We're entering the middleweight class next season and I want a machine that wins by carrying people off. It's a radio-controlled combat robot with a scoop at the front and an open box at the back. It drives under an opponent, lifts it, tips it backwards over itself into the box and drives away with it. We need one, for our own team. Class limit is 45 kg ready to fight. Opponents weigh up to the same, and I'd plan for ones up to 550 mm long and 450 mm wide. The scoop has to raise one side of an opponent, 22 kg, at its very lip, and a whole 45 kg machine once it has slid in. I want it to swing at about 40 degrees a second and the robot to drive at 1.6 m/s.

The arena is indoors, dry and flat, and bouts last five minutes. The lip must get its edge under anything with 5 mm of ground clearance, but the scoop must never push down and lift our own wheels. A raised opponent has to stay up if power goes. The rules want everything to stop if the radio drops out, and one thing a marshal can reach and pull, without tools, that kills all power. With the scoop down it has to go through an 850 mm door and lie on a 2 m van floor.

Keep materials, bought parts and outside work under 4,000 euros; our own hours are free. We're a normal prototype shop: lathes, mills, printers, a router, welding, saws, sheet metal and painting. The usual suppliers nearby do castings, mouldings, gears, heat treatment, plating and circuit boards. Expect to mend it between bouts.

# The design

**What an opponent asks of the pivot**

I start with the lift, because it sizes everything else. The scoop must reach forward under an opponent, then come right over and empty into the box. I put its pivot 188 mm above the floor and its lip 557 mm out along the arms. The floor of the scoop hangs about 150 mm below the pivot, so a load's lever grows as the scoop starts to rise. At the middle of the lip it peaks at √(527² + 147²) = 547 mm, so 22 kg asks 118 N m. A whole 45 kg in mid-scoop peaks at √(374² + 152²) = 404 mm, or 178 N m. I estimate the scoop itself at 10.7 kg with its centre some 0.28 m out, another 30 N m. The two cases come to about 148 and 208 N m; with the arms level the second asks about 193. I take the longest opponent as low enough to stop against the foot of the scoop's back, with its centre 481 mm out. Its lever peaks at √(481² + 152²) = 504 mm, so at 45 kg it asks 223 N m, or about 253 with the scoop.

Balance comes next. The obvious compact layout puts the box on top of the drive. Its floor would then stand above the 180 mm bay instead of at 39 mm, so rim and pivot would have to rise by some 140 mm, and the scoop's uprights grow to match. It would also throw away a counterweight. I hang the box behind a short bay instead. Box and batteries, estimated at 8.1 and 5.1 kg, then give 118 N m about the front axle, and the rest of the robot nets about 20 more. Lifting 22 kg at the lip takes 94 N m of that, and 45 kg in mid-scoop takes 128. A full 45 kg at the lip would take 191 and pitch us forward, so the driver must let a heavy opponent slide in first. Even then, 45 kg spread over 550 mm takes 172, and on the wheels alone the limit at that weight is a length of about 390 mm. I have no mass left for a counterweight, so two aluminium skids under the bay's sides, 3 mm clear of the floor, reach 80 mm ahead of the front axle. With both machines on them that is worth 90 × 9.81 × 0.08 = 71 N m. It covers the missing 172 − 140 = 32 and leaves 39, of which the 2 degrees of tilt that bring the skids down cost about 5. If one skid took it all, it would see 883 × 0.0485 = 43 N m at the bay's front edge, about 80 MPa against a yield of about 240. Its front screw alone could be pulled with 43 / 0.052, about 830 N, and whether 24 mm of thread in the plywood's edge holds that has to be tried on a sample. The rear wheels are off the floor meanwhile, so the driver stands still until the load is over.

**Turning the scoop through 165 degrees**

A ram or linear actuator on a crank loses its lever well before 165 degrees, so I use a motor and rotary reduction. A 24 V, 250 W brushed motor with a 40:1 planetary gearbox drives an 18 to 54 tooth chain, then a 12 to 60 tooth gear pair: 600:1. At an assumed 57% efficiency its 0.6 N m becomes about 200 N m, and the 23 A current limit allows 330. At 4,000 rpm the scoop turns at 40 degrees a second.

Chain for the last stage would be cheaper. At 330 N m on a 54-tooth sprocket it would pull 4.0 kN, too near the roughly 9 kN at which 06B chain breaks. As the first stage it pulls 0.9 kN. The gear teeth carry 330 / 0.09 = 3.7 kN at module 3, so pinion and gear are hardened 42CrMo4. Twelve teeth would be undercut, so the pinion is shifted out by 0.4 module and the gear in by the same, which keeps the centres at 108 mm.

Two 8 mm aluminium plates, 140 mm apart, hold the motor, countershaft and pivot. They are laser-cut, with all seats milled in one set-up, so the gear centres don't depend on the wooden bay. The countershaft runs in 6203 bearings. The pinion overhangs the left one, which sees about 5.2 kN at the current limit, slightly above its static rating of about 4.75. Short bursts at 33 rpm don't settle that: it stays open until the housing and its seat in the plate are widened for a 6303, rated at about 6.5 kN.

A 20 mm square C45 bar takes the torque to both arms through steel levers. If one arm took all 330 N m, the bar would see 330 / (0.208 × 20³), about 200 MPa in shear. With bending that is some 350 MPa in all, so the bar must be cold-drawn, which yields at about 410, not normalised. The arms are 20 mm square S355 tube. At the last lever bolt, one arm alone would reach about 306 MPa with a 2.5 mm wall. With 2 mm it would reach 355, which is yield, so the arms get 2.5.

**The lip, the floor and the two ends of travel**

The scoop frame is welded from tube and strap. Its face is 5 mm phenolic laminate with a 10 mm lip bevelled to a 1.5 mm edge. A plywood back board leans 18 degrees forward. The front left corner of the scoop is cut off, and a hook on the left arm reaches past the lip.

Two dogs on the gear land on polyurethane pads at 0 and 165 degrees. Each pad is 5 mm thick and stands on 1 mm of shims. Down, the lip's underside is 2.6 mm off the floor, and the strap's tongues beneath the panel are 2.1 mm off. Over the last 6 degrees each dog holds a limit switch down and the controller lets the lift only creep, at 4 A. At 165 degrees the lip is 129 mm behind the box's front face and the back board slopes 54 degrees toward the box. A 0.6 N m spring brake on the motor is worth 360 N m at the pivot before friction helps. For service, a bolt through the left plate locks the gear at 0 or 80 degrees.

**Driving with a long tail**

Wheels at the far ends of the robot would put the axles about a metre apart on a 414 mm track, and they would scrub badly when the two sides run at different speeds. I keep four 125 mm wheels beside the bay, 378 mm apart, and roll the box on three ball castors. Each side has a 180 W motor at 10:1, with chains at 2:1 to both wheels. At 4,900 rpm that is 245 rpm at the wheel, or 1.6 m/s. Each side gives 4.5 N m rated and 13 at its limit, or 208 N at the tyres. The fixed axles slide in slots to tighten the chains, and a grooved plywood cheek guards each long one.

**One machine, 4,000 euros**

For one robot I buy no tooling. Aluminium plate would cost several times as much as plywood and need a tapped hole for every screw, so the bay is routed plywood with 18 mm sides, and the box is sawn pine, plywood and 3 mm polycarbonate. All of these can be replaced overnight. Hubs, housings, bushes and spacers are turned. Sprockets are milled from plate or turned blanks, and the skids from aluminium bar. Covers and cable ducts are laser-cut and bent aluminium. Gear cutting, hardening, plating and the small power board go outside. Gearmotors, chain, bearings, tyres, castors and controllers are catalogue items.

Two 12 V, 9 Ah lead-acid batteries cost less than lithium, and their weight helps at the back of the box. The motors draw 10 + 10 + 14 = 34 A at their ratings, so five minutes uses 2.8 Ah. Leads of 10 mm² run under covers along the box, then bare across its front corner and through the front wall. Plus passes an 80 A fuse on the way, and then a pull-out link in the open top of the bay. The board fuses each controller separately, so one blown fuse stops one motor. No cable crosses a moving joint.

**Putting it together**

The lift frame is built on the bench, with gears and chain running, then slides sideways into the left side plate before the right one closes the bay. The skids are screwed on from below. The shelf with all controls slides in from the rear. Wheels and chains follow. The scoop comes over the levers and bolts on. The box hangs on four M8 bolts, and the link goes in last.

**Check against the brief**

The model below doesn't have the link's new place, the lead cover, the bay's lid and mesh or the larger countershaft bearing yet. All of these hold up its release.

- 45 kg limit: missed on paper. My estimate is 45 kg as drawn, with no margin, so it needs weighing early. The skids and their screws take about 185 g of it, and three holes in each side of the bay win back about 175. The lead cover's 0.3 kg, the link's guard and the bay's lid and mesh still come on top, and their weight has to be saved elsewhere, first in the bay floor and the lift plates.
- 22 kg at the lip: met by calculation. At the very edge it asks about 155 N m against 200 rated, and takes 100 of the 140 N m of balance.
- 45 kg in the scoop: met by calculation, on the skids, provided their screws hold. The torque is there: the longest opponent's peak, 253 N m, is over the rating but under the 330 limit, which the controller allows for 10 s, and a swing takes about 4. Balance on the wheels alone is not: a 550 mm opponent of 45 kg takes 172 N m against about 140, and the margin is gone at about 390 mm. The skids raise the 140 to 211, which leaves 39, or about 34 after the tilt. The tail then lifts some 40 mm and has to come down again with the opponent, so this must be tested.
- Opponents of 550 × 450 mm: they fit between the arms, 536 mm apart, and through the box opening, 647 mm long. Whether they slide out cleanly is to be tested. Only 524 mm of box floor lies between the front batten and the battery cover. The leads reach 32 mm past the batten, so their cover leaves about 490, and the longest will rest on the batten or a cover.
- 40 degrees a second and 1.6 m/s: met at rated motor speed. Lifts above 200 N m are slower, and so are the last 6 degrees toward each stop.
- 5 mm clearance: to be tested. The top of the lip's edge is 4.1 mm up by the sizes, but a stop pad only 0.1 mm too thick raises it by 0.9 mm, and the welded frame adds its own scatter. So the lower pad's shims are chosen on the finished robot, with the lift pressing at its 4 A, until the tongues just clear the floor. Only then are pad and shims glued.
- Never lifting our wheels: to be tested. A pad squeezed by 0.2 mm drops the lip nearly 2 mm, which uses most of the gap.
- Load held without power: met by calculation; the brake holds 360 N m against 253 for the longest opponent.
- Radio loss: the receiver has a fail-safe; to be tested.
- One pull-out cut-off: met with the scoop down, missed with the scoop over the box. The back board then hangs about 84 mm above the link, and no hand belongs under there: the link must move to the outside of the box's right wall, beside the fuse, guarded against knocks. Two things have to be worked out for that: how its leads turn out through the rail, which is 12 mm from them where they want a bend of about 30, and a guard that still lets a hand in.
- Five minutes: to be tested, since lead-acid gives less than 9 Ah at 34 A.
- Mending between bouts: not shown. The wheels, chains and scoop unbolt from outside, but the lift frame comes out only with one side of the bay off, so I have to time the swaps and list the spares.
- Door and van: met, 760 mm wide and 1,805 mm long over the hook and the rear rim bolts. The link stands 69 mm high, so on the box's wall it brings the width to about 790 mm, plus its guard.
- 4,000 euros: not costed. Wood, plain stock, brushed motors and lead-acid serve it, but I need prices for the gearmotors, controllers, gears and power board before ordering.

The other weak spots are my own trades. The castors stand level with the tyres and carry part of a captured opponent, so the driven wheels gain less grip than the robot gains mass. Wheel loads and castor drag with 45 kg aboard have to be worked out before I can say that it drives away. The bay is open on top and has holes in its sides, so debris can get into the chains and controls; it needs a thin lid and mesh over the holes, which aren't drawn and must also fit the weight. The bare stretch of battery leads at the front of the box can be snagged by a captured opponent. A torn lead can short and burn, so a sheet cover, stiff enough to bear that opponent, must go over that stretch, at the cost of a little box floor. The leads climb to 116 mm above that floor, so I have to work out how the cover is held at both wall and floor, and where to save the 0.3 kg or so that it weighs in 2 mm aluminium.

design.py (build123d, millimetres) builds the pieces and their assembly, and ends with product, the parts list, where each made piece names the folder of its shop programs. Its other words: bodies: what moves as one, the first standing still; joins: how the copies of a body hold; joints: a tree, each at 0 in the pose drawn; stops: copies that meet at the end of a range; couples: gears, screws, belts and cables; followers: pushed along until they touch; rolls: how it runs on the floor; cables: drawn only; order: each copy with the way it comes from, and how far; show: about six seconds of the product at work; along: threaded on before the wire is fixed; carries: the load of its use; yearly: how many are made in a year; spec: the ratings, loads, sizes and flows of such a product; drives: what moves each axis; tools: tool points with their payload. Part 1 of 3:

FILE: design.py
"""A middleweight combat robot: a scoop on two arms, an open bay on four wheels, and a box behind it.

The scoop points to -y, the robot's left is +x, and y = 0 is the front face of the box.
"""

from math import acos, asin, atan2, cos, degrees, pi, radians, sin, tan

from build123d import *


# ---------------------------------------------------------------- sizes

LEFT, RIGHT = 1, -1
SIDES = (LEFT, RIGHT)
UP, DOWN, FORE, AFT = (0, 0, 1), (0, 0, -1), (0, -1, 0), (0, 1, 0)

# Fasteners, by their diameter
PITCH = {3: 0.5, 4: 0.7, 5: 0.8, 6: 1.0, 8: 1.25}
CLEAR = {3.5: 4.0, 4: 4.5, 4.2: 4.5, 5: 5.5, 6: 6.6, 8: 9.0}
PILOT = {2.9: 2.0, 3.5: 2.5, 4: 2.8, 4.2: 3.0, 4.8: 3.4}
WASHER = {5: (5.3, 10, 1.0), 6: (6.4, 12, 1.6), 8: (8.4, 16, 1.6)}
WIDE_WASHER = {3: (3.2, 9, 0.8), 5: (5.3, 15, 1.2), 8: (8.4, 24, 2)}  # DIN 9021
DIMPLE_D, DIMPLE_T, DIMPLE_SINK = 20, 0.6, 11.7  # countersunk washers on the scoop's face
KEYS, KEY_ROOM = {12: (4, 2.5), 14: (5, 3), 16: (5, 3)}, 0.3  # DIN 6885: width and depth in the shaft
LEAD_IN, RIVET_HOLE, RIVET_HEAD, BUSH_GRIP = 0.5, 4.1, 7, 0.07

# Chain, ISO 606 06B-1, and its sprockets; each span takes an even count of links and is set to about 2 % of sag
CHAIN_PITCH, ROLLER_D, CHAIN_INSIDE = 9.525, 6.35, 5.7
CHAIN_W, CHAIN_H, CHAIN_PLATE_T, CHAIN_PIN_D = 13.5, 8.2, 1.3, 3.3
JOINING_LINK = 3.3  # its pins stand this much further out, on the outboard side
TOOTH_W, SEAT_R, FLANK_R, TOOTH_TIP = 5, 3.25, 14, 2.4
MOTOR_TEETH, WHEEL_TEETH = 12, 24
LIFT_TEETH, RED_TEETH = 18, 54
REAR_LINKS, REAR_SPAN = 38, 93.4
FRONT_LINKS, FRONT_SPAN = 78, 285.1
LIFT_LINKS, LIFT_SPAN = 80, 202.1
TAKE_UP = (-1, 5)  # slots change each span by this, more than a cranked link does

# Bay
BASE_Z, BAY_TOP = 30, 180  # underside of side plates and box; top of the side plates
BAY_L, BAY_IN = 497, 131
SIDE_T, PLY_T, BAY_FLOOR_T = 18, 12, 6
BAY_OUT = BAY_IN + SIDE_T
BAY_BATTEN = 18
NOTCH_R = 20  # the side plates clear the pivot bar
SIDE_WINDOWS = ((-440, 137, 64), (-297, 144, 50), (-236, 144, 50))  # y, z and diameter; above the chains and ahead of the controls
SHELF_Z, SHELF_L, SHELF_GROOVE = 100, 145, 6
SHELF_GROOVE_W = PLY_T + 0.2
SHELF_GROOVE_Z = SHELF_Z - PLY_T + SHELF_GROOVE_W / 2
HAND_HOLE, HAND_HOLE_X = 80, 85  # in the floor, under the rear chain adjusters
CHEEK_Y, CHEEK_L, CHEEK_H, CHEEK_T = -315, 206, 95, 25
CHEEK_GROOVE_W, CHEEK_GROOVE_DEPTH = 18, 21
POST_LEG, ANGLE_T, POST_H, POST_Z = 30, 3, 126, 123
POST_GAUGE, POST_PITCH = 18, 90
CLEAT_LEG, CLEAT_W, CLEAT_GAUGE = 25, 20, 15
TUBE, TUBE_R = 20, 3
LIGHT_WALL, TUBE_WALL, ARM_WALL = 1.5, 2, 2.5  # cross tube and stubs; struts and hook; arms
TUBE_WAY = (TUBE + 0.5, TUBE + 0.5, TUBE_R + 0.25)
CROSS_Y, CROSS_Z, CROSS_L = -180, 128, 494

# Wheels and their drive
TYRE_D, TYRE_W, TYRE_X, RIM_D = 125, 38, 188, 90
AXLE_Z, REAR_Y = TYRE_D / 2, -87
AXLE_D, JOURNAL_D, AXLE_WAY = 20, 16, 20.2
DRIVE_Y = REAR_Y - REAR_SPAN
FRONT_Y = DRIVE_Y - FRONT_SPAN
INNER_ROW_X, ROW_PITCH = 155, 18.5  # front and rear chains run side by side
OUTER_ROW_X = INNER_ROW_X + ROW_PITCH
HUB_X, HUB_L, HUB_BORE, HUB_RECESS = 153, 56, 20, 84
HUB_SPIGOT, HUB_BOSS, HUB_PCD = 32, 56, 46  # the sprocket's seat
HUB_BACK, HUB_RIM = OUTER_ROW_X + TOOTH_W - HUB_X, TYRE_X - HUB_X
HUB_GROOVE, HUB_GROOVE_DEPTH = (30, 82), 14
HUB_PROFILE = [
    (HUB_BORE / 2, 0, LEAD_IN), (HUB_SPIGOT / 2 - 0.025, 0, LEAD_IN), (HUB_SPIGOT / 2 - 0.025, HUB_BACK), (HUB_BOSS / 2, HUB_BACK, LEAD_IN),
    (HUB_BOSS / 2, HUB_RIM), (RIM_D / 2, HUB_RIM, 1), (RIM_D / 2, HUB_RIM + TYRE_W, 1), (HUB_RECESS / 2, HUB_RIM + TYRE_W, LEAD_IN),
    (HUB_RECESS / 2, HUB_L), (HUB_BORE / 2, HUB_L, LEAD_IN),
]
BUSH_L, BUSH_FLANGE_D, BUSH_FLANGE_T, END_FLOAT = 12, 26, 2, 0.2
AXLE_SHOULDER = HUB_X - BUSH_FLANGE_T - END_FLOAT
AXLE_END = HUB_X + HUB_L + BUSH_FLANGE_T + END_FLOAT
MOTOR_SPROCKET_HUB = 26
COLLAR_D, COLLAR_W = 32, 14  # DIN 705 A20

# Chain adjusters: a stud in each end of an axle passes through a block on the side plate, between two nuts
ADJUSTER_L, ADJUSTER_H, ADJUSTER_T = 20, 34, 22
ADJUSTER_Y, ADJUSTER_PITCH = 33, 22  # behind the axle; between its screws
STUD_L, STUD_GAP = 65, 12

# Skids under the side plates: their toes catch the robot when a heavy load tips it forward
SKID_REACH, SKID_GAP, SKID_W, SKID_T = 80, 3, 14, 10  # toe ahead of the front axle and off the floor; width, and thickness at the screws
SKID_TOE, SKID_TOP = FRONT_Y - SKID_REACH, BASE_Z - BAY_FLOOR_T
SKID_PROFILE = [
    (-365, SKID_TOP), (-530, SKID_TOP), (SKID_TOE - 4, SKID_TOP - SKID_T), (SKID_TOE - 4, SKID_GAP + 4),
    (SKID_TOE, SKID_GAP), (-455, SKID_TOP - SKID_T), (-365, SKID_TOP - SKID_T),
]

# Gearmotors: diameter and length of gearbox, motor and shaft
DRIVE_UNIT = dict(box_d=62, box_l=42, can_d=62, can_l=80, shaft_d=12, shaft_l=61)
LIFT_UNIT = dict(box_d=64, box_l=48, can_d=72, can_l=58, shaft_d=14, shaft_l=36)
GEARBOX_PILOT, GEARBOX_PILOT_L, GEARBOX_PCD = 32, 7, 52
GEARBOX_FACE, ROTOR_SHAFT = 15, 8
DRIVE_RATIO, LIFT_RATIO = 10, 40
BRAKE_D, BRAKE_L = 48, 14  # on the lift motor's tail
DRIVE_SLOT = 14  # a drive's shaft leaves by this slot once the bay floor is off

# Lift: gearmotor, chain to the red sprocket, countershaft, pinion, gear on the pivot bar
PIVOT_Y, PIVOT_Z = -352, 188
LIFT_LOW, LIFT_HIGH = 0, 165  # from the lip just clear of the floor to the scoop upside down over the box
MODULE, PINION_TEETH, GEAR_TEETH = 3, 12, 60
GEAR_SHIFT, BACKLASH = 0.4, 0.15  # the pinion is shifted out and the gear in
COUNTER_Y = PIVOT_Y - MODULE * (PINION_TEETH + GEAR_TEETH) / 2
LIFT_MOTOR_Y = COUNTER_Y + LIFT_SPAN
PLATE_IN, PLATE_T = 70, 8
PLATE_OUT = PLATE_IN + PLATE_T
PLATE_NOSE_R, PLATE_FOOT_R = 36, 16
PLATE_REAR_Y, PLATE_REAR_Z = -156, (104, 194)
PLATE_WINDOWS = ((-450, 115, 56), (-403, 152, 40), (-226, 128, 48))  # y, z and diameter
TIE_D, TIES = 16, ((-180, 180), (-275, 108))
BEARING_BORE, BEARING_D, BEARING_W = 17, 40, 12  # 6203
COUNTER_SEAT_D = {LEFT: BEARING_BORE + 0.01, RIGHT: BEARING_BORE - 0.02}  # k5, pressed; f6, slid on with retaining compound
HOUSING_SEAT_D = BEARING_D + 0.02  # H7
HOUSING_D, HOUSING_T, HOUSING_SPIGOT, HOUSING_PCD = 68, 8, 46, 57
COUNTER_D, COUNTER_END, COUNTER_KEY_L = 16, 108, 25
PINION_X, PINION_W, PINION_NECK = 91, 18, 22
PIVOT_BAR, SQUARE_HOLE, BROACH_PILOT = 20, 20.1, 20.5
BAR_SHORT, BAR_LEAD_IN = 0.5, 1  # each end of the bar leaves room for the welded scoop's scatter
PIVOT_JOURNAL, PIVOT_BUSH_D, PIVOT_BUSH_L = 34, 42, 12
PIVOT_FLANGE_D, PIVOT_FLANGE_T = 50, 3
THRUST_X = PLATE_OUT + PIVOT_FLANGE_T + END_FLOAT
SLEEVE_JOURNAL_L, SLEEVE_D, SLEEVE_T = 16, 44, 10
GEAR_FLANGE_D, GEAR_FLANGE_T, GEAR_RELIEF, GEAR_TAIL = 76, 13, 3, 10
GEAR_X = THRUST_X + GEAR_FLANGE_T
GEAR_T, GEAR_BORE, GEAR_PCD = 10, 40, 60
GEAR_WINDOW, GEAR_WINDOW_R, GEAR_WINDOW_STEP = 33, 59, 40
RED_X, RED_BORE, RED_PCD = 97.5, 32, 56
RED_FLANGE_D, RED_FLANGE_T, RED_BOSS = 70, 7, 34
RED_WINDOW, RED_WINDOW_R = 22, 57
LIFT_SPROCKET_HUB, LIFT_SPROCKET_L = 32, 19

# Two dogs on the gear's inner face each hold a limit switch down for the last 6 degrees and land flat on a pad
STOP_FACE, STOP_T, STOP_REACH = 22.5, 15, (42, 80)  # the block: half the angle between its pads, thickness, and radii about the pivot
STOP_SCREW_R, STOP_SCREW_PITCH = 64, 18
PAD_L, PAD_W, PAD_T, SHIM_T = 34, 13, 6, 1  # thickness of a pad with its shims, and of the shims
DOG_FACE, DOG_REACH, DOG_SCREW_R = 15, (41, 76), (52, 69)  # half its angle, and the radii of its faces and its screws
DOG_RIM, DOG_RIM_R = 8, 81  # half the angle and the radius of the rim between its ramps
SWITCH_L, SWITCH_H, SWITCH_T, SWITCH_SCREW_PITCH = 27.8, 15.9, 10.3, (22.2, 10.3)  # V3 case
SWITCH_HINGE, SWITCH_ARM, SWITCH_ROLLER = (-12, 1.5), 34, 4.8  # V3 roller lever, from the middle of the case's face
LEVER_STRIP, LEVER_PIN = (0.5, 4.3), 2
ROLLER_FREE, ROLLER_HELD, ROLLER_HOME = 10.9, 6.5, 5.5  # the roller's top over that face; the switch trips at 7.6
SWITCH_ANGLE = 33  # each roller, from straight under the pivot
SETTING_HOLE = 6  # a switch can be set 1.5 either way

# For service a bolt is screwed through the left lift plate into a hole of the gear; in a bout it is parked behind
LOCK_R, LOCK_ANGLE, LOCK_LIFTS, LOCK_HOLE = 72, -27.5, (0, 80), 8.5
LOCK_PARK = (-215, 165)

# Scoop: u runs forward from the pivot along the arms, w upward from them
DROOP = 3  # the arms lie this far under level when the lip is down
ARM_X, ARM_TAIL, ARM_L = 278, 35, 405
ARM_IN, ARM_OUT = ARM_X - TUBE / 2, ARM_X + TUBE / 2
LEVER_T, LEVER_R, LEVER_L = 10, 20, 138
LEVER_HOLES = (35, 62, 86, 135)
STRUT_U, PANEL_W = ARM_L - TUBE / 2, -156.5
STRAP_T, STRAP_W = 5, 45
PANEL_HALF, PANEL_REAR, PANEL_T = 267, 200, 5
LIP_U, LIP_W, LIP_T = 557, 60, 10
LIP_LAP, LIP_EDGE, LIP_BEVEL = 28, 1.5, 28
CORNER_U, CORNER_X = 435, 176  # the ends of the cut across the left corner
PANEL_BOLT_X = PANEL_HALF - 18
TONGUE_U, TONGUE_W, TONGUE_X = 458, 26, (-PANEL_BOLT_X, -23)
STUB_L, STUB_MITRE = 82, 40
BOARD_U, BOARD_H, BOARD_LEAN = 191.5, 168, 18
STAY_W, STAY_R, STAY_LEG = 20, 6, 158
STAY_TANGENT = STAY_R * tan(radians(90 + BOARD_LEAN) / 2)
STAY_FLAT = STRUT_U - STRAP_W / 2 - BOARD_U - STAY_TANGENT
HOOK_U, HOOK_DROP, HOOK_TAIL, HOOK_L = 345, 19, 18, 375
TIP_BAR, TIP_SHANK, TIP_L, TIP_D = 15.875, 95, 45, 5  # 5/8 inch bar
TIP_PROFILE = [(0, -TIP_SHANK), (TIP_BAR / 2, -TIP_SHANK, 1), (TIP_BAR / 2, 2), (TIP_D / 2, TIP_L - 20), (TIP_D / 2, TIP_L, 1.5), (0, TIP_L)]
CRUSH_D, CRUSH_WALL, CRUSH_HOLE = 10, 1.5, 10.1  # sleeves bonded through both walls of the tubes

# Box
BOX_HALF, BOX_L, BOX_TOP, WALL_T = 340, 680, 240, 3
RAIL_W, RAIL_H, BOX_POST, LIPPING_H = 18, 28, 28, 8
FLOOR_T = 9
FLOOR_Z = BASE_Z + FLOOR_T
RAIL_OUT, RAIL_L = BOX_HALF - WALL_T, BOX_L - WALL_T
RAIL_IN, REAR_IN = RAIL_OUT - RAIL_W, RAIL_L - RAIL_W
BOX_POST_X, BOX_POST_H = RAIL_IN - BOX_POST / 2, BOX_TOP - FLOOR_Z
BOX_MID_Z = (FLOOR_Z + BOX_TOP) / 2
TOP_RAIL_Z, LOW_RAIL_Z = BOX_TOP - RAIL_H / 2, FLOOR_Z + RAIL_H / 2
STILE_W, BLOCK_H, REAR_BATTEN_L = 70, 40, 124
SILL_L, SILL_H = 170, 12  # holds the rear wall's foot behind the batteries
SIDE_WALL_Y, RAIL_SCREW_Y = 58, 29
CASTOR_BALL, CASTOR_D, CASTOR_H, CASTOR_STUD = 19, 32, BASE_Z, 22  # the box rolls on three ball castors
CASTOR_SPOTS = ((240, 565), (-240, 565), (-20, 476))
GROMMET_X, GROMMET_Z, GROMMET_D = -60, 155, 22

# Batteries, their cover and the covers of their leads
BATTERY_L, BATTERY_W, BATTERY_H = 151, 94, 65  # 12 V 9 Ah
POLE_X, POLE_Z, POLE_D, POLE_H = 62, 21, 12, 7  # M5 bolt terminals
BATTERY_STOP_T, BATTERY_STOP_H = 18, 24  # between the terminals; it keeps the cases off the rear wall
FOAM_L, FOAM_W, FOAM_FREE, FOAM_T = 70, 25, 12, 9  # free and squeezed
BATTERY_Y, BATTERY_Z = RAIL_L - BATTERY_STOP_T - BATTERY_W, FLOOR_Z + BATTERY_H / 2
COVER_T = 2
COVER_HALF, COVER_H = BATTERY_L + FOAM_T + COVER_T, BATTERY_H + FOAM_T + COVER_T
COVER_Y, COVER_TOP = BATTERY_Y - FOAM_T - COVER_T, FLOOR_Z + COVER_H
BRACKET_X, BRACKET_W, BRACKET_FOOT, BRACKET_H = 135, 36, 95, 42
TOE_W, TOE_FOOT, TOE_H = 130, 24, 44
DUCT_T, DUCT_X, DUCT_Y = 1, -280, 604
DUCT_FRONT, DUCT_REAR = 72, 630
FUSE_Y, FUSE_L, FUSE_W, FUSE_EAR = 530, 56, 20, 34
TIE_BASE, TIE_BASE_T, TIE_LOOP = 20, 2.5, 14  # cable ties
TIE_H = TIE_BASE_T + TIE_LOOP / 2
LEADS_X, LEADS_Y = -292, (52, 620)  # where the battery leads run along the box and across it

# Controls on the shelf
CONTROLLER_X, CONTROLLER_Y, CONTROLLER_EAR = (82, 0, -82), -42, 34
TERMINAL_X, TERMINAL_Y, TERMINAL_Z = (-21, -7, 7, 21), -23, 26
PCB_L, PCB_W, PCB_T, PCB_MARGIN = 120, 56, 1.6, 5
PCB_X, PCB_Y, PCB_LIFT = -60, -112, 6
PCB_PLUGS = {"J1": (-8, -15), "J2": (14, 19), "J3": (-12, 19), "J4": (-38, 19), "J5": (43, -22), "J6": (46, 8)}
PLUG_PITCH = 7.2  # XT60
RECEIVER_X = 34
LINK_X, LINK_EAR, LINK_STUD, LINK_H = 94, 23, 18, 20
MAIN_LEAD, MOTOR_LEAD = 6.5, 4.5  # 10 and 4 mm2


# ---------------------------------------------------------------- places


def spot(point, axis, turn=0):
    """A place whose z runs along the axis."""
    x_dir = (0, axis[0], 0) if abs(axis[0]) == 1 else (1, 0, 0)
    return Location(Plane(point, x_dir, axis)) * Rot(0, 0, turn)


def outward(side, x, y, z, turn=0):
    """A place x from the middle on that side, with its z pointing out and its y up."""
    return spot((side * x, y, z), (side, 0, 0), turn)


def inward(side, x, y, z, turn=0):
    return spot((side * x, y, z), (-side, 0, 0), turn)


def corner(point, first, second):
    """The place of an angle section whose legs run these two ways."""
    return Location(Plane(point, first, Vector(first).cross(Vector(second))))


def polar(radius, angle):
    return radius * cos(radians(angle)), radius * sin(radians(angle))


def circle_of(place, pcd, count, start=45):
    return [place * Pos(*polar(pcd / 2, start + 360 * k / count)) for k in range(count)]


def within(frame, places):
    """Places in the robot, as the piece that stands at frame sees them."""
    return [frame.inverse() * place for place in places]


def under(places, depth):
    return [place * Pos(0, 0, -depth) for place in places]


def beyond(places, grip):
    """Where washers or nuts sit on bolts that pass through this grip."""
    return [place * Pos(0, 0, -grip) * Rot(180, 0, 0) for place in places]


def both(places_of):
    return [place for side in SIDES for place in places_of(side)]


def radial(place, radius, z):
    """A set screw on the +x side of a hub."""
    return place * spot((radius, 0, z), (1, 0, 0))


def key_top(shaft_d):
    width, depth = KEYS[shaft_d]
    return shaft_d / 2 - depth + width


def take_up(y, z, way):
    """The end centres of a slot in which a chain is tightened by moving this way along y."""
    return [(y + way * reach, z) for reach in TAKE_UP]


def lever_angle(height):
    """The slope of a switch's lever with its roller's top at this height."""
    return degrees(asin((height - SWITCH_ROLLER / 2 - SWITCH_HINGE[1]) / SWITCH_ARM))


END_FOR_END = {LEFT: Rot(0, 0, 0), RIGHT: Rot(0, 0, 180)}
TURNED_OVER = {LEFT: Rot(0, 0, 0), RIGHT: Rot(0, 180, 0)}

# Bay
SIDE_PLATE_AT = {LEFT: spot((BAY_IN, 0, 0), (1, 0, 0)), RIGHT: spot((-BAY_OUT, 0, 0), (1, 0, 0))}
BAY_FLOOR_AT = Pos(0, -BAY_L / 2, BASE_Z - BAY_FLOOR_T)
BAY_BATTEN_AT = Pos(0, BAY_BATTEN / 2 - BAY_L, BASE_Z + BAY_BATTEN / 2)
SHELF_AT = Pos(0, -SHELF_L / 2, SHELF_Z - PLY_T)
CHEEKS_AT = [outward(side, BAY_OUT, CHEEK_Y, AXLE_Z, 90 - 90 * side) for side in SIDES]
POSTS_AT = [corner((side * BAY_OUT, 0, POST_Z), FORE, (side, 0, 0)) for side in SIDES]
POST_LEVELS = (POST_Z - POST_PITCH / 2, POST_Z + POST_PITCH / 2)
CROSS_AT = spot((-CROSS_L / 2, CROSS_Y, CROSS_Z), (1, 0, 0))
CLEATS_AT = [
    *[corner((side * x, CROSS_Y, CROSS_Z + TUBE / 2), (side, 0, 0), UP) for x in (BAY_OUT, PLATE_OUT) for side in SIDES],
    *[corner((side * 265, REAR_IN, FLOOR_Z), FORE, UP) for side in SIDES],
    corner((-RAIL_IN, REAR_IN - BOX_POST, TOP_RAIL_Z + 2), (1, 0, 0), FORE),
]
CLEAT_FOOT, CLEAT_BACK = spot((CLEAT_GAUGE, ANGLE_T, 0), (0, 1, 0)), spot((ANGLE_T, CLEAT_GAUGE, 0), (1, 0, 0))
BAY_SCREWS = both(lambda s: [spot((s * (BAY_IN + SIDE_T / 2), y, BASE_Z - BAY_FLOOR_T), DOWN) for y in (-415, -345, -270, -125, -36)])
BAY_BATTEN_SCREWS = [spot((x, BAY_BATTEN / 2 - BAY_L, BASE_Z - BAY_FLOOR_T), DOWN) for x in (-100, 0, 100)]
SHELF_SCREWS = both(lambda s: [outward(s, BAY_OUT, y, SHELF_Z - PLY_T / 2) for y in (-115, -55)])
CHEEK_SCREWS = [at * Pos(y, 0, CHEEK_T) for at in CHEEKS_AT for y in (-70, 0, 70)]
SKIDS_AT = [spot((side * (BAY_IN + SIDE_T / 2) - SKID_W / 2, 0, 0), (1, 0, 0)) for side in SIDES]
SKID_SCREWS = both(lambda s: [spot((s * (BAY_IN + SIDE_T / 2), y, SKID_TOP - SKID_T), DOWN) for y in (-445, -377)])
POST_BOLTS = both(lambda s: [outward(s, BAY_OUT + ANGLE_T, -POST_GAUGE, z) for z in POST_LEVELS])
BOX_BOLTS = both(lambda s: [spot((s * (BAY_OUT + POST_GAUGE), PLY_T + WASHER[8][2], z), AFT, 30) for z in POST_LEVELS])
CROSS_BOLTS = [at * CLEAT_FOOT for at in CLEATS_AT[:4]]
CROSS_CRUSH_AT = under(CROSS_BOLTS, ANGLE_T + TUBE)
SIDE_CLEAT_SCREWS = [at * CLEAT_BACK for at in CLEATS_AT[:2]]
PLATE_CLEAT_SCREWS = [at * CLEAT_BACK for at in CLEATS_AT[2:4]]

# Wheels, in the order left front, left rear, right front, right rear
WHEELS = [(side, y) for side in SIDES for y in (FRONT_Y, REAR_Y)]
ROW_X = {FRONT_Y: INNER_ROW_X, REAR_Y: OUTER_ROW_X}
AXLE_SLOTS = {FRONT_Y: take_up(FRONT_Y, AXLE_Z, -1), REAR_Y: take_up(REAR_Y, AXLE_Z, 1)}
COLLARS_AT = [outward(side, PLATE_OUT, FRONT_Y, AXLE_Z, 90 + 90 * side) for side in SIDES]
ADJUSTERS_AT = [inward(side, BAY_IN, y + ADJUSTER_Y, AXLE_Z) for side, y in WHEELS]
ADJUSTER_SCREWS = beyond([at * Pos(0, way * ADJUSTER_PITCH / 2) for at in ADJUSTERS_AT for way in (-1, 1)], SIDE_T)
STUDS_AT = [spot((side * (BAY_IN - STUD_GAP), y - AXLE_D / 2 + STUD_L, AXLE_Z), AFT) for side, y in WHEELS]
STUD_NUTS = [spot((side * (BAY_IN - STUD_GAP), y + ADJUSTER_Y + way * ADJUSTER_L / 2, AXLE_Z), (0, way, 0)) for way in (-1, 1) for side, y in WHEELS]
WHEEL_BUSHES_AT = [at for s, y in WHEELS for at in (inward(s, HUB_X, y, AXLE_Z), outward(s, HUB_X + HUB_L, y, AXLE_Z))]
SPROCKET_SCREWS = {y: both(lambda s: circle_of(inward(s, ROW_X[y], y, AXLE_Z), HUB_PCD, 4)) for y in ROW_X}
AXLE_ENDS = [outward(side, AXLE_END, y, AXLE_Z) for side, y in WHEELS]
DRIVES_AT = [outward(side, BAY_IN, DRIVE_Y, AXLE_Z) for side in SIDES]
DRIVE_CANS_AT = [at * Rot(0, 0, 90 - 25 * side) for at, side in zip(DRIVES_AT, SIDES)]
DRIVE_SCREWS = both(lambda s: circle_of(outward(s, BAY_OUT, DRIVE_Y, AXLE_Z), GEARBOX_PCD, 4))
KEY_UP = Rot(0, 0, 90)
MOTOR_SPROCKETS_AT = both(lambda s: [outward(s, x, DRIVE_Y, AXLE_Z) * KEY_UP for x in (INNER_ROW_X, OUTER_ROW_X)])
MOTOR_SET_Z, LIFT_SET_Z = (TOOTH_W + ROW_PITCH) / 2, (TOOTH_W + LIFT_SPROCKET_L) / 2 + 1

# Lift
PLATES_AT = [spot((x, 0, 0), (1, 0, 0)) for x in (PLATE_IN, -PLATE_OUT)]
PLATE_SEATS = ((COUNTER_Y, PIVOT_Z, HOUSING_SPIGOT), (PIVOT_Y, PIVOT_Z, PIVOT_BUSH_D))
PLATE_SLOTS = ((take_up(LIFT_MOTOR_Y, PIVOT_Z, 1), GEARBOX_PILOT + 0.1), (AXLE_SLOTS[FRONT_Y], AXLE_WAY))
HOUSINGS_AT = [outward(side, PLATE_IN, COUNTER_Y, PIVOT_Z) for side in SIDES]
BEARINGS_AT = [outward(side, PLATE_OUT - BEARING_W, COUNTER_Y, PIVOT_Z) for side in SIDES]
HOUSING_SCREWS = both(lambda s: circle_of(inward(s, PLATE_IN - HOUSING_T, COUNTER_Y, PIVOT_Z), HOUSING_PCD, 4))
TIE_SCREWS = both(lambda s: [outward(s, PLATE_OUT, y, z) for y, z in TIES])
LIFT_UNIT_AT = outward(RIGHT, PLATE_IN, LIFT_MOTOR_Y, PIVOT_Z)
LIFT_CAN_AT = LIFT_UNIT_AT * Rot(0, 0, 165)
BRAKE_AT = LIFT_CAN_AT * Pos(0, 0, -LIFT_UNIT["box_l"] - LIFT_UNIT["can_l"])
LIFT_WASHERS = circle_of(outward(RIGHT, PLATE_OUT, LIFT_MOTOR_Y, PIVOT_Z), GEARBOX_PCD, 4)
LIFT_SCREWS = under(LIFT_WASHERS, -WASHER[5][2])
LIFT_SCREW_SLOTS = [take_up(at.position.Y, at.position.Z, 1) for at in LIFT_WASHERS]
LIFT_SPROCKET_AT = inward(RIGHT, RED_X + TOOTH_W, LIFT_MOTOR_Y, PIVOT_Z)
COUNTER_AT = outward(LEFT, 0, COUNTER_Y, PIVOT_Z)
COUNTER_KEY_AT = COUNTER_AT * Pos(0, 0, 4 + COUNTER_KEY_L / 2 - COUNTER_END)
RED_HUB_AT = outward(RIGHT, PLATE_OUT, COUNTER_Y, PIVOT_Z, 180)
RED_SET_Z = 7
RED_AT = outward(RIGHT, RED_X, COUNTER_Y, PIVOT_Z)
RED_SCREWS = circle_of(RED_AT * Pos(0, 0, TOOTH_W), RED_PCD, 6, 30)
SCOOP = Pos(0, PIVOT_Y, PIVOT_Z) * Rot(DROOP, 0, 0)
GEAR_HUB_AT = SCOOP * outward(LEFT, THRUST_X, 0, 0, 90)
SLEEVE_AT = SCOOP * outward(RIGHT, THRUST_X, 0, 0, 90)
GEAR_SET_Z = GEAR_FLANGE_T + GEAR_T + GEAR_TAIL / 2
GEAR_AT = SCOOP * outward(LEFT, GEAR_X, 0, 0)
GEAR_SCREWS = circle_of(GEAR_AT * Pos(0, 0, GEAR_T), GEAR_PCD, 4)
STOP_AT = outward(LEFT, PLATE_OUT, PIVOT_Y, PIVOT_Z)
STOP_SCREWS = beyond([STOP_AT * Pos(way * STOP_SCREW_PITCH / 2, -STOP_SCREW_R) for way in (-1, 1)], PLATE_T)
SHIMS_AT = [STOP_AT * Rot(0, 0, way * STOP_FACE) * spot((-way * PAD_T, -STOP_REACH[0] - PAD_L / 2, STOP_T / 2), (way, 0, 0)) for way in (-1, 1)]
PADS_AT = under(SHIMS_AT, -SHIM_T)
DOG_ANGLES = (LIFT_LOW - 90 - STOP_FACE - DOG_FACE, LIFT_HIGH - 90 + STOP_FACE + DOG_FACE)
DOGS_AT = [outward(LEFT, GEAR_X - STOP_T, PIVOT_Y, PIVOT_Z, angle) for angle in DOG_ANGLES]
DOG_SCREWS = [at * Pos(radius, 0, STOP_T + GEAR_T) for at in DOGS_AT for radius in DOG_SCREW_R]
ROLLER_X = SWITCH_HINGE[0] + polar(SWITCH_ARM, lever_angle(ROLLER_HELD))[0]
SWITCHES_AT = [STOP_AT * Rot(0, 0, way * SWITCH_ANGLE) * Pos(-way * ROLLER_X, -DOG_RIM_R - ROLLER_HELD, SWITCH_T / 2) * TURNED_OVER[way] for way in (-1, 1)]
SWITCH_HOLES = [Pos(way * SWITCH_SCREW_PITCH[0] / 2, (way * SWITCH_SCREW_PITCH[1] - SWITCH_H) / 2) for way in (-1, 1)]
SWITCH_SCREWS = [at * hole * TURNED_OVER[way] * Pos(0, 0, SWITCH_T / 2) for at, way in zip(SWITCHES_AT, (-1, 1)) for hole in SWITCH_HOLES]
SWITCH_POSES = (lever_angle(ROLLER_HELD), lever_angle(ROLLER_FREE))  # with the lip down
SWITCH_LEVERS_AT = [at * Pos(*SWITCH_HINGE) * Rot(0, 0, angle) for at, angle in zip(SWITCHES_AT, SWITCH_POSES)]
LOCK_HOLES = [outward(LEFT, GEAR_X + GEAR_T, PIVOT_Y, PIVOT_Z) * Pos(*polar(LOCK_R, LOCK_ANGLE + lift)) for lift in LOCK_LIFTS]
LOCK_SEAT, LOCK_BOLT = beyond([STOP_AT * Pos(*polar(LOCK_R, LOCK_ANGLE)), outward(LEFT, PLATE_OUT, *LOCK_PARK)], PLATE_T)

# Scoop
ARMS_AT = [SCOOP * spot((side * ARM_X, 0, 0), FORE) for side in SIDES]
LEVERS_AT = [SCOOP * spot((x, 0, 0), (-1, 0, 0)) for x in (ARM_IN, LEVER_T - ARM_IN)]
ARM_WASHERS = [
    *[SCOOP * outward(side, ARM_OUT, 0, 0) for side in SIDES],
    *both(lambda s: [SCOOP * outward(s, ARM_OUT, -u, 0) for u in LEVER_HOLES]),
    SCOOP * outward(LEFT, ARM_OUT + TUBE, -HOOK_U, 0),
]
ARM_BOLTS = under(ARM_WASHERS, -WASHER[6][2])
PIVOT_BOLTS, LEVER_BOLTS, HOOK_BOLT = ARM_BOLTS[:2], ARM_BOLTS[2:-1], ARM_BOLTS[-1]
HOOK_AT = SCOOP * Pos(ARM_X + TUBE, -HOOK_U, 0) * Rot(HOOK_DROP, 0, 0) * spot((0, 0, 0), FORE)
TIP_AT = HOOK_AT * Pos(0, 0, HOOK_L)
TIP_BOLTS = [TIP_AT * spot((TUBE / 2, 0, -80), (1, 0, 0)), TIP_AT * spot((0, TUBE / 2, -17), (0, 1, 0))]
CRUSH_AT = [*under(ARM_WASHERS, TUBE), *under(ARM_WASHERS[-1:], 2 * TUBE)]
STRAP_AT = SCOOP * Pos(0, -STRUT_U, PANEL_W - STRAP_T)
STAYS_AT = [SCOOP * Pos(side * (ARM_IN - STAY_W / 2), -BOARD_U - STAY_TANGENT, PANEL_W - STRAP_T) * Rot(0, 0, 90) for side in SIDES]
PANEL_AT = SCOOP * Pos(0, -LIP_U, PANEL_W)
BOARD_AT = SCOOP * Pos(0, -BOARD_U, PANEL_W) * Rot(90 + BOARD_LEAN, 0, 0) * Pos(0, PANEL_T / cos(radians(BOARD_LEAN)) + PLY_T * tan(radians(BOARD_LEAN)), 0)
BOARD_BOLTS = both(lambda s: [BOARD_AT * Pos(s * (ARM_IN - STAY_W / 2), y, PLY_T) for y in (30, 125)])
BUFFER_AT = BOARD_AT * spot((-226, 138, 0), DOWN)
BUFFER_SCREW = BUFFER_AT * Pos(0, 0, 7)
PANEL_BOLTS = [
    SCOOP * Pos(x, -u, PANEL_W + PANEL_T + DIMPLE_T)
    for x, u in ((-PANEL_BOLT_X, STRUT_U), (113, STRUT_U + 12), (PANEL_BOLT_X, STRUT_U), *[(x, TONGUE_U) for x in TONGUE_X])
]
STAY_SCREWS = [SCOOP * Pos(side * (ARM_IN - STAY_W / 2), -PANEL_REAR - 36, PANEL_W + PANEL_T) for side in SIDES]
LIP_RIVETS = [PANEL_AT * Pos(x, LIP_W - LIP_LAP / 2, LIP_T) for x in range(-250, 200, 60)]

# Box; a right-hand rail or batten is the left one turned end for end, a right-hand post or stile the left one turned over
TOP_RAILS_AT = [Pos(s * (RAIL_IN + RAIL_W / 2), RAIL_L / 2, TOP_RAIL_Z) * END_FOR_END[s] for s in SIDES]
LOW_RAILS_AT = [Pos(s * (RAIL_IN + RAIL_W / 2), RAIL_L / 2, LOW_RAIL_Z) * END_FOR_END[s] for s in SIDES]
STILES_AT = [Pos(s * (RAIL_IN + RAIL_W / 2), STILE_W / 2, BOX_MID_Z) * TURNED_OVER[s] for s in SIDES]
FRONT_POSTS_AT = [Pos(s * BOX_POST_X, PLY_T + BOX_POST / 2, BOX_MID_Z) * TURNED_OVER[s] for s in SIDES]
REAR_POSTS_AT = [Pos(s * BOX_POST_X, REAR_IN - BOX_POST / 2, BOX_MID_Z) * TURNED_OVER[s] for s in SIDES]
BLOCKS_AT = [Pos(s * (BOX_POST_X - BOX_POST), PLY_T + BOX_POST / 2, BOX_TOP - BLOCK_H / 2) for s in SIDES]
REAR_RAIL_AT = Pos(0, REAR_IN + RAIL_W / 2, TOP_RAIL_Z)
REAR_BATTENS_AT = [Pos(s * (RAIL_IN - REAR_BATTEN_L / 2), REAR_IN + RAIL_W / 2, LOW_RAIL_Z) * END_FOR_END[s] for s in SIDES]
FRONT_BATTEN_AT = Pos(0, PLY_T + RAIL_W / 2, LOW_RAIL_Z)
SILL_AT = Pos(0, REAR_IN + RAIL_W / 2, FLOOR_Z + SILL_H / 2)
FRONT_WALL_AT = spot((0, PLY_T, BASE_Z), FORE)
REAR_WALL_AT = spot((0, BOX_L, BASE_Z), FORE)
SIDE_WALLS_AT = [spot((x, SIDE_WALL_Y, BASE_Z), (1, 0, 0)) for x in (RAIL_OUT, -BOX_HALF)]
BOX_FLOOR_AT = Pos(0, (PLY_T + RAIL_L) / 2, BASE_Z)
SIDE_WALL_H = TOP_RAIL_Z - BASE_Z
RAIL_SCREWS = both(lambda s: [outward(s, RAIL_OUT, y, z) for y in (RAIL_SCREW_Y, RAIL_L - RAIL_SCREW_Y) for z in (LOW_RAIL_Z, TOP_RAIL_Z)])
STILE_SCREWS = both(lambda s: [outward(s, RAIL_OUT, RAIL_SCREW_Y, BOX_MID_Z + z) for z in (-40, 40)])
FRONT_POST_SCREWS = both(lambda s: [spot((s * BOX_POST_X, 0, BOX_MID_Z + z), FORE) for z in (-73, 0, 73)])
BLOCK_SCREWS = [spot((at.position.X, 0, at.position.Z), FORE) for at in BLOCKS_AT]
FRONT_BATTEN_SCREWS = [spot((x, 0, LOW_RAIL_Z), FORE) for x in (-246, -82, 82, 246)]
SIDE_WALL_SCREWS = both(lambda s: [outward(s, BOX_HALF, RAIL_L / 2 + y, z) for y in (-240, -80, 80, 240) for z in (LOW_RAIL_Z, TOP_RAIL_Z - 7)])
REAR_POST_SCREWS = both(lambda s: [spot((s * BOX_POST_X, BOX_L, z), AFT) for z in (LOW_RAIL_Z + 7, TOP_RAIL_Z - 7)])
SILL_SCREWS = [spot((x, BOX_L, FLOOR_Z + SILL_H / 2), AFT) for x in (-65, 0, 65)]
RIM_BOLTS = [spot((x, REAR_IN, TOP_RAIL_Z + 6), FORE) for x in range(-275, 276, 55)]
BOX_FLOOR_SCREWS = [
    *both(lambda s: [spot((s * (RAIL_IN + RAIL_W / 2), RAIL_L / 2 + y, BASE_Z), DOWN) for y in range(-280, 281, 140)]),
    *[spot((x, PLY_T + RAIL_W / 2, BASE_Z), DOWN) for x in (-200, 0, 200)],
    *[spot((s * (RAIL_IN - REAR_BATTEN_L + 25), REAR_IN + RAIL_W / 2, BASE_Z), DOWN) for s in SIDES],
]
BATTEN_BOLTS = [at * CLEAT_BACK for at in CLEATS_AT[4:6]]
CLEAT_BOLTS = [at * CLEAT_FOOT for at in CLEATS_AT[4:6]]
RIM_CLEAT_SCREWS = [CLEATS_AT[6] * CLEAT_FOOT, CLEATS_AT[6] * CLEAT_BACK]
CASTORS_AT = [spot((x, y, BASE_Z), DOWN) for x, y in CASTOR_SPOTS]
BALLS_AT = under(CASTORS_AT, CASTOR_BALL / 2 - CASTOR_H)
GROMMET_AT = spot((GROMMET_X, PLY_T, GROMMET_Z), FORE)
AERIAL_SCREW = spot((-93, -3, 214), FORE)

# Batteries, their cover and the covers of their leads; bent pieces have their origin where the bend begins
BATTERIES_AT = [Pos(s * BATTERY_L / 2, BATTERY_Y, BATTERY_Z) * TURNED_OVER[s] for s in SIDES]
BATTERY_STOP_AT = Pos(0, RAIL_L - BATTERY_STOP_T / 2, BATTERY_Z)
BATTERY_STOP_SCREWS = [spot((x, BOX_L, BATTERY_Z), AFT) for x in (-100, 0, 100)]
FOAM_AT = [
    *[spot((s * (BATTERY_L - FOAM_L / 2 - 10), COVER_Y + COVER_T, BATTERY_Z), AFT) for s in SIDES],
    *[inward(s, COVER_HALF - COVER_T, BATTERY_Y + BATTERY_W / 2, BATTERY_Z) for s in SIDES],
    *[spot((s * BATTERY_L / 2, BATTERY_Y + BATTERY_W / 2, COVER_TOP - COVER_T), DOWN, 90) for s in SIDES],
]
COVER_BEND = 2 * COVER_T
COVER_AT = Pos(0, COVER_Y + COVER_BEND, COVER_TOP) * Rot(0, 180, 0)
COVER_FLAT = RAIL_L - COVER_Y - COVER_BEND
BRACKETS_AT = [Pos(s * BRACKET_X, RAIL_L - COVER_BEND, COVER_TOP) * Rot(0, 0, 90) for s in SIDES]
TOE_AT = Pos(0, COVER_Y - COVER_BEND, FLOOR_Z) * Rot(0, 0, 90)
BRACKET_RIVETS = both(lambda s: [Pos(s * BRACKET_X, RAIL_L - y, COVER_TOP + COVER_T) for y in (30, 78)])
TOE_RIVETS = [spot((s * 52, COVER_Y - COVER_T, FLOOR_Z + 28), FORE) for s in SIDES]
BRACKET_BOLTS = [spot((s * BRACKET_X, RAIL_L - COVER_T, COVER_TOP + 27), FORE) for s in SIDES]
TOE_BOLTS = [Pos(s * 36, COVER_Y - 15, FLOOR_Z + COVER_T) for s in SIDES]
DUCT_H, DUCT_BEND = RAIL_H + DUCT_T, 2 * DUCT_T
SIDE_DUCT_AT = Pos(DUCT_X - DUCT_BEND, (DUCT_FRONT + DUCT_REAR) / 2, FLOOR_Z + DUCT_H) * Rot(180, 0, 0)
REAR_DUCT_AT = Pos((DUCT_X - COVER_HALF) / 2, DUCT_Y + DUCT_BEND, FLOOR_Z + DUCT_H) * Rot(0, 0, -90) * Rot(180, 0, 0)
SIDE_DUCT = dict(flat=RAIL_OUT + DUCT_X - DUCT_BEND - 1, leg=DUCT_H - DUCT_BEND, width=DUCT_REAR - DUCT_FRONT, t=DUCT_T, r=DUCT_T)
REAR_DUCT = dict(flat=RAIL_L - DUCT_Y - DUCT_BEND - 1, leg=DUCT_H - DUCT_BEND, width=-DUCT_X - COVER_HALF - 2, t=DUCT_T, r=DUCT_T)
BRACKET = dict(flat=BRACKET_FOOT - COVER_BEND, leg=BRACKET_H - COVER_BEND, width=BRACKET_W, t=COVER_T, r=COVER_T)
TOE = dict(flat=TOE_FOOT - COVER_BEND, leg=TOE_H - COVER_BEND, width=TOE_W, t=COVER_T, r=COVER_T)
STAY = dict(flat=STAY_FLAT, leg=STAY_LEG, width=STAY_W, t=STRAP_T, r=STAY_R, angle=90 + BOARD_LEAN)
DUCT_SCREWS = [
    *[Pos(-RAIL_IN - RAIL_W / 2, RAIL_L / 2 + y, FLOOR_Z + DUCT_H) for y in (-170, 170)],
    *[Pos(x, REAR_IN + RAIL_W / 2, FLOOR_Z + DUCT_H) for x in (-243, -207)],
]
FUSE_AT = inward(RIGHT, RAIL_IN, FUSE_Y, LOW_RAIL_Z)
FUSE_SCREWS = [FUSE_AT * Pos(x, 0, 3) for x in (-FUSE_EAR, FUSE_EAR)]
CABLE_TIES_AT = [
    Pos(-262, LEADS_Y[1], FLOOR_Z), Pos(LEADS_X, DUCT_FRONT + 12, FLOOR_Z) * Rot(0, 0, 90),
    outward(LEFT, PLATE_OUT, PIVOT_Y - 8, 74), inward(LEFT, BAY_IN, -215, 108),
]
CABLE_WAY = (24, 20)  # width and height of the notch by which the leads enter the side duct
COVER_WAY = (30, 24)  # the same in the battery cover; its edges stand clear of the plus lead and its lug ahead of the fuse
FLOOR_BOLTS = [*CLEAT_BOLTS, *TOE_BOLTS]

# Controls: left drive, lift and right drive
CONTROLLERS_AT = [Pos(x, CONTROLLER_Y, SHELF_Z) for x in CONTROLLER_X]
PCB_AT = Pos(PCB_X, PCB_Y, SHELF_Z + PCB_LIFT)
PCB_HOLES = [(a * (PCB_L / 2 - PCB_MARGIN), b * (PCB_W / 2 - PCB_MARGIN)) for a in SIDES for b in SIDES]
PCB_SCREWS = [PCB_AT * Pos(x, y, PCB_T) for x, y in PCB_HOLES]
LINK_AT = Pos(LINK_X, PCB_Y, SHELF_Z)
RECEIVER_AT = Pos(RECEIVER_X, PCB_Y, SHELF_Z + 3)
EAR_SCREWS = [
    *[at * Pos(x, 0, 3) for at in CONTROLLERS_AT for x in (-CONTROLLER_EAR, CONTROLLER_EAR)],
    *[LINK_AT * Pos(0, y, 3) for y in (-LINK_EAR, LINK_EAR)],
]

# Washers, nuts and set screws. Nuts have nylon inserts; screws in tapped metal go in with thread-locker.
POST_WASHERS = beyond(POST_BOLTS, ANGLE_T + SIDE_T)
POST_NUTS = under(POST_WASHERS, -WASHER[8][2])
JOINT_WASHERS, JOINT_NUTS = under(BOX_BOLTS, WASHER[8][2]), beyond(BOX_BOLTS, WASHER[8][2] + PLY_T + ANGLE_T)
CLEAT_WASHERS = [*beyond(BATTEN_BOLTS, ANGLE_T + RAIL_W + WALL_T), *beyond(CLEAT_BOLTS, ANGLE_T + FLOOR_T)]
COVER_WASHERS = [*beyond(TOE_BOLTS, COVER_T + FLOOR_T), *beyond(BRACKET_BOLTS, COVER_T + WALL_T)]
CLEAT_NUTS, COVER_NUTS = under(CLEAT_WASHERS, -WASHER[5][2]), under(COVER_WASHERS, -WASHER[5][2])
CASTOR_WASHERS, CROSS_WASHERS = beyond(CASTORS_AT, FLOOR_T), beyond(CROSS_BOLTS, ANGLE_T + TUBE)
CASTOR_NUTS, CROSS_NUTS = under(CASTOR_WASHERS, -WIDE_WASHER[8][2]), under(CROSS_WASHERS, -WIDE_WASHER[5][2])
AXLE_BOLTS = under(AXLE_ENDS, -WIDE_WASHER[8][2])
SWITCH_WASHERS, HOOK_WASHERS = beyond(SWITCH_SCREWS, SWITCH_T + PLATE_T), beyond(ARM_WASHERS[-1:], 2 * TUBE)
SWITCH_NUTS, HOOK_NUTS = under(SWITCH_WASHERS, -WIDE_WASHER[3][2]), under(HOOK_WASHERS, -WASHER[6][2])
LEVER_NUTS, BOARD_NUTS = beyond(LEVER_BOLTS, WASHER[6][2] + TUBE + LEVER_T), beyond(BOARD_BOLTS, PLY_T + STRAP_T)
TIP_NUTS, RIM_NUTS = beyond(TIP_BOLTS, TUBE), beyond(RIM_BOLTS, RAIL_W + WALL_T)
COLLAR_SCREWS = [radial(at, AXLE_D / 2 + 8, COLLAR_W / 2) for at in COLLARS_AT]
SPROCKET_SET_SCREWS = [radial(at, key_top(DRIVE_UNIT["shaft_d"]) + 5, MOTOR_SET_Z) for at in MOTOR_SPROCKETS_AT]
HUB_SET_SCREWS = [
    radial(LIFT_SPROCKET_AT, key_top(LIFT_UNIT["shaft_d"]) + 10, LIFT_SET_Z), radial(RED_HUB_AT, key_top(COUNTER_D) + 10, RED_SET_Z),
    radial(GEAR_HUB_AT, PIVOT_BAR / 2 + 10, GEAR_SET_Z), radial(SLEEVE_AT, PIVOT_BAR / 2 + 10, SLEEVE_T / 2),
]


# ---------------------------------------------------------------- features

ON_TOP, BELOW = (Align.CENTER, Align.CENTER, Align.MIN), (Align.CENTER, Align.CENTER, Align.MAX)


def drill(places, d, depth):
    """Holes down the -z of each place."""
    with Locations(*places):
        Cylinder(d / 2, depth, align=BELOW, mode=Mode.SUBTRACT)


def clearance(places, d, depth):
    drill(places, CLEAR[d], depth)


def pilot(places, d, length):
    """Pilot holes for screws that cut their own thread."""
    drill(places, PILOT[d], length + 1)


def countersink(places, d, depth, head):
    clearance(places, d, depth)
    with Locations(*places):
        Cone(CLEAR[d] / 2, head / 2, (head - CLEAR[d]) / 2, align=BELOW, mode=Mode.SUBTRACT)


def rivet_sink(places):
    with Locations(*places):
        Cone(RIVET_HOLE / 2, RIVET_HEAD / 2, (RIVET_HEAD - RIVET_HOLE) / 2, align=BELOW, mode=Mode.SUBTRACT)


def tapped(places, d, depth):
    """Blind threads, with the core hole below them."""
    drill(places, d, depth)
    drill(places, round(d - PITCH[d], 1), depth + 2 * PITCH[d])


def chamfered(profile):
    """(radius, z) corners; a third number breaks that corner by a chamfer."""
    points = []
    for before, here, after in zip([profile[-1], *profile], profile, [*profile[1:], profile[0]]):
        at = Vector(here[:2])
        points += [at + (Vector(other[:2]) - at).normalized() * here[2] for other in (before, after)] if len(here) > 2 else [at]
    return [(p.X, p.Y) for p in points]


def turned(profile, mode=Mode.ADD):
    with BuildSketch(Plane.XZ) as section:
        Polygon(*chamfered(profile), align=None)
    revolve(section.sketch, Axis.Z, mode=mode)


def plate(width, height, thickness, align=Align.CENTER):
    with BuildSketch() as outline:
        Rectangle(width, height, align=align)
    extrude(outline.sketch, thickness)


def square_tube(start, end, wall=TUBE_WALL):
    with BuildSketch(Plane.XY.offset(start)) as section:
        RectangleRounded(TUBE, TUBE, TUBE_R)
        RectangleRounded(TUBE - 2 * wall, TUBE - 2 * wall, TUBE_R - wall, mode=Mode.SUBTRACT)
    extrude(section.sketch, end - start)


def angle_section(leg, length):
    with BuildSketch() as section:
        Polygon((0, 0), (leg, 0), (leg, ANGLE_T), (ANGLE_T, ANGLE_T), (ANGLE_T, leg), (0, leg), align=None)
    extrude(section.sketch, length / 2, both=True)


def bent(flat, leg, width, t, r, angle=90, at=Location()):
    """Sheet that lies flat up to x = 0, bends up by the angle and runs on for leg."""
    centre, along = Vector(0, t + r), Vector(polar(leg, angle))
    inner, outer = ([centre + Vector(polar(radius, a - 90)) for a in (0, angle / 2, angle)] for radius in (r, r + t))
    with BuildSketch(Plane(at * Plane.XZ.location)) as section:
        with BuildLine():
            Polyline(inner[0], (-flat, t), (-flat, 0), outer[0])
            ThreePointArc(*outer)
            Polyline(outer[2], outer[2] + along, inner[2] + along, inner[2])
            ThreePointArc(*inner)
        make_face()
    extrude(section.sketch, width / 2, both=True)


def keyway(shaft_d, length):
    """A hub's keyway toward +x, DIN 6885."""
    Box(key_top(shaft_d) + KEY_ROOM, KEYS[shaft_d][0], length, align=(Align.MIN, Align.CENTER, Align.MIN), mode=Mode.SUBTRACT)


def key(shaft_d, length, z=0, mode=Mode.ADD):
    """A round-ended key on the +x side of a shaft, or its seat."""
    width = KEYS[shaft_d][0]
    with BuildSketch(Plane.YZ.offset(key_top(shaft_d) - width)) as outline:
        with Locations((0, z)):
            SlotOverall(length, width, rotation=90)
    extrude(outline.sketch, width, mode=mode)


def square_hole():
    with BuildSketch() as section:
        Rectangle(SQUARE_HOLE, SQUARE_HOLE)
        Circle(BROACH_PILOT / 2)
    extrude(section.sketch, 50, both=True, mode=Mode.SUBTRACT)


def pitch_radius(teeth):
    return CHAIN_PITCH / 2 / sin(pi / teeth)


def sprocket_outline(teeth):
    """ISO 606 teeth: a roller seat and two round flanks, with a gap on +x."""
    seat_angle, tip_r = 65 - 45 / teeth, pitch_radius(teeth) + TOOTH_TIP
    roller, way = Vector(pitch_radius(teeth), 0), Vector(polar(1, 180 - seat_angle))
    seat_end, flank_centre = roller + way * SEAT_R, roller + way * (SEAT_R + FLANK_R)
    reach = flank_centre.length
    tip = Vector(polar(tip_r, degrees(atan2(flank_centre.Y, flank_centre.X) - acos((tip_r**2 + reach**2 - FLANK_R**2) / (2 * tip_r * reach)))))
    with BuildSketch() as gap:
        with BuildLine():
            RadiusArc((tip_r + 3, 0), tip, -20)
            RadiusArc(tip, seat_end, FLANK_R)
            mirror(about=Plane.XZ)
            ThreePointArc(seat_end, roller - Vector(SEAT_R, 0), (seat_end.X, -seat_end.Y))
        make_face()
    with BuildSketch() as outline:
        Circle(tip_r)
        with PolarLocations(0, teeth):
            add(gap.sketch, mode=Mode.SUBTRACT)
    return outline.sketch


def gear_tip_radius(teeth, shift):
    return MODULE * (teeth / 2 + 1 + shift)

def gear_outline(teeth, shift):
    """Involute teeth of 20 degrees, with a tooth on +x."""
    pitch_r, pressure = MODULE * teeth / 2, radians(20)
    base_r, tip_r, root_r = pitch_r * cos(pressure), gear_tip_radius(teeth, shift), pitch_r - MODULE * (1.25 - shift)
    half = (MODULE * (pi / 2 + 2 * shift * tan(pressure)) - BACKLASH) / 2 / pitch_r + tan(pressure) - pressure

    def flank(r):
        roll = acos(min(base_r / r, 1))
        return degrees(half - tan(roll) + roll)

    start = max(base_r, root_r)
    radii = [start + (tip_r - start) * (k / 5) ** 1.5 for k in range(6)]
    with BuildSketch() as outline:
        with BuildLine():
            for middle in [360 * k / teeth for k in range(teeth)]:
                for way in (-1, 1):
                    Spline(*[polar(r, middle + way * flank(r)) for r in radii])
                    if start > root_r:
                        Line(polar(root_r, middle + way * flank(start)), polar(start, middle + way * flank(start)))
                ThreePointArc(*[polar(tip_r, middle + way * flank(tip_r)) for way in (-1, 0, 1)])
                ThreePointArc(*[polar(root_r, middle + a) for a in (flank(start), 180 / teeth, 360 / teeth - flank(start))])
        make_face()
    return outline.sketch


def strand_slope(small, large, span):
    return asin((pitch_radius(large) - pitch_radius(small)) / span)


def chain_pins(small, large, span, links):
    """The pins of a chain round a small sprocket at the origin and a large one on +x."""
    r1, r2, slope = pitch_radius(small), pitch_radius(large), strand_slope(small, large, span)
    wrap1, wrap2 = small * (90 - degrees(slope)) / 360, large * (90 + degrees(slope)) / 360
    leave, meet = Vector(polar(r1, 90 + degrees(slope))), Vector(span, 0) + Vector(polar(r2, 90 + degrees(slope)))
    upper = []
    for k in range(links // 2 + 1):
        if k <= wrap1:
            upper.append(polar(r1, 180 - 360 * k / small))
        elif links / 2 - k <= wrap2:
            x, y = polar(r2, 360 * (links / 2 - k) / large)
            upper.append((span + x, y))
        else:
            point = leave + (meet - leave) * ((k - wrap1) / (links / 2 - wrap1 - wrap2))
            upper.append((point.X, point.Y))
    return upper + [(x, -y) for x, y in upper[-2:0:-1]]


# ---------------------------------------------------------------- bay


def make_side_plate(side):
    frame = SIDE_PLATE_AT[side]
    with BuildPart() as side_plate:
        with BuildSketch():
            with Locations((0, BASE_Z)):
                Rectangle(BAY_L, BAY_TOP - BASE_Z, align=(Align.MAX, Align.MIN))
            with Locations((PIVOT_Y, PIVOT_Z)):
                Circle(NOTCH_R, mode=Mode.SUBTRACT)
            for y, z, d in SIDE_WINDOWS:
                with Locations((y, z)):
                    Circle(d / 2, mode=Mode.SUBTRACT)
            for ends in AXLE_SLOTS.values():
                SlotArc(Edge.make_line(*ends), AXLE_WAY, mode=Mode.SUBTRACT)
            with Locations((DRIVE_Y, AXLE_Z)):
                Circle(GEARBOX_PILOT / 2 + 0.1, mode=Mode.SUBTRACT)
                Rectangle(DRIVE_SLOT, AXLE_Z, align=(Align.CENTER, Align.MAX), mode=Mode.SUBTRACT)
            with Locations((CROSS_Y, CROSS_Z)):
                RectangleRounded(*TUBE_WAY, mode=Mode.SUBTRACT)
        extrude(amount=SIDE_T)
        with BuildSketch(Plane.XY.offset(0 if side == LEFT else SIDE_T - SHELF_GROOVE)):  # groove for the shelf
            with Locations((0, SHELF_GROOVE_Z)):
                SlotCenterToCenter(2 * SHELF_L, SHELF_GROOVE_W)
        extrude(amount=SHELF_GROOVE, mode=Mode.SUBTRACT)
        countersink(within(frame, DRIVE_SCREWS + ADJUSTER_SCREWS), 5, SIDE_T, 11.2)
        countersink(within(frame, SHELF_SCREWS), 4, SIDE_T, 8)
        clearance(within(frame, POST_BOLTS), 8, ANGLE_T + SIDE_T)
        pilot(within(frame, BAY_SCREWS), 4, 35)
        pilot(within(frame, SKID_SCREWS), 4, 40)
        pilot(within(frame, CHEEK_SCREWS), 4, 40)
        pilot(within(frame, SIDE_CLEAT_SCREWS), 4.8, 16)
    return side_plate.part


def make_left_side_plate():
    return make_side_plate(LEFT)


def make_right_side_plate():
    return make_side_plate(RIGHT)
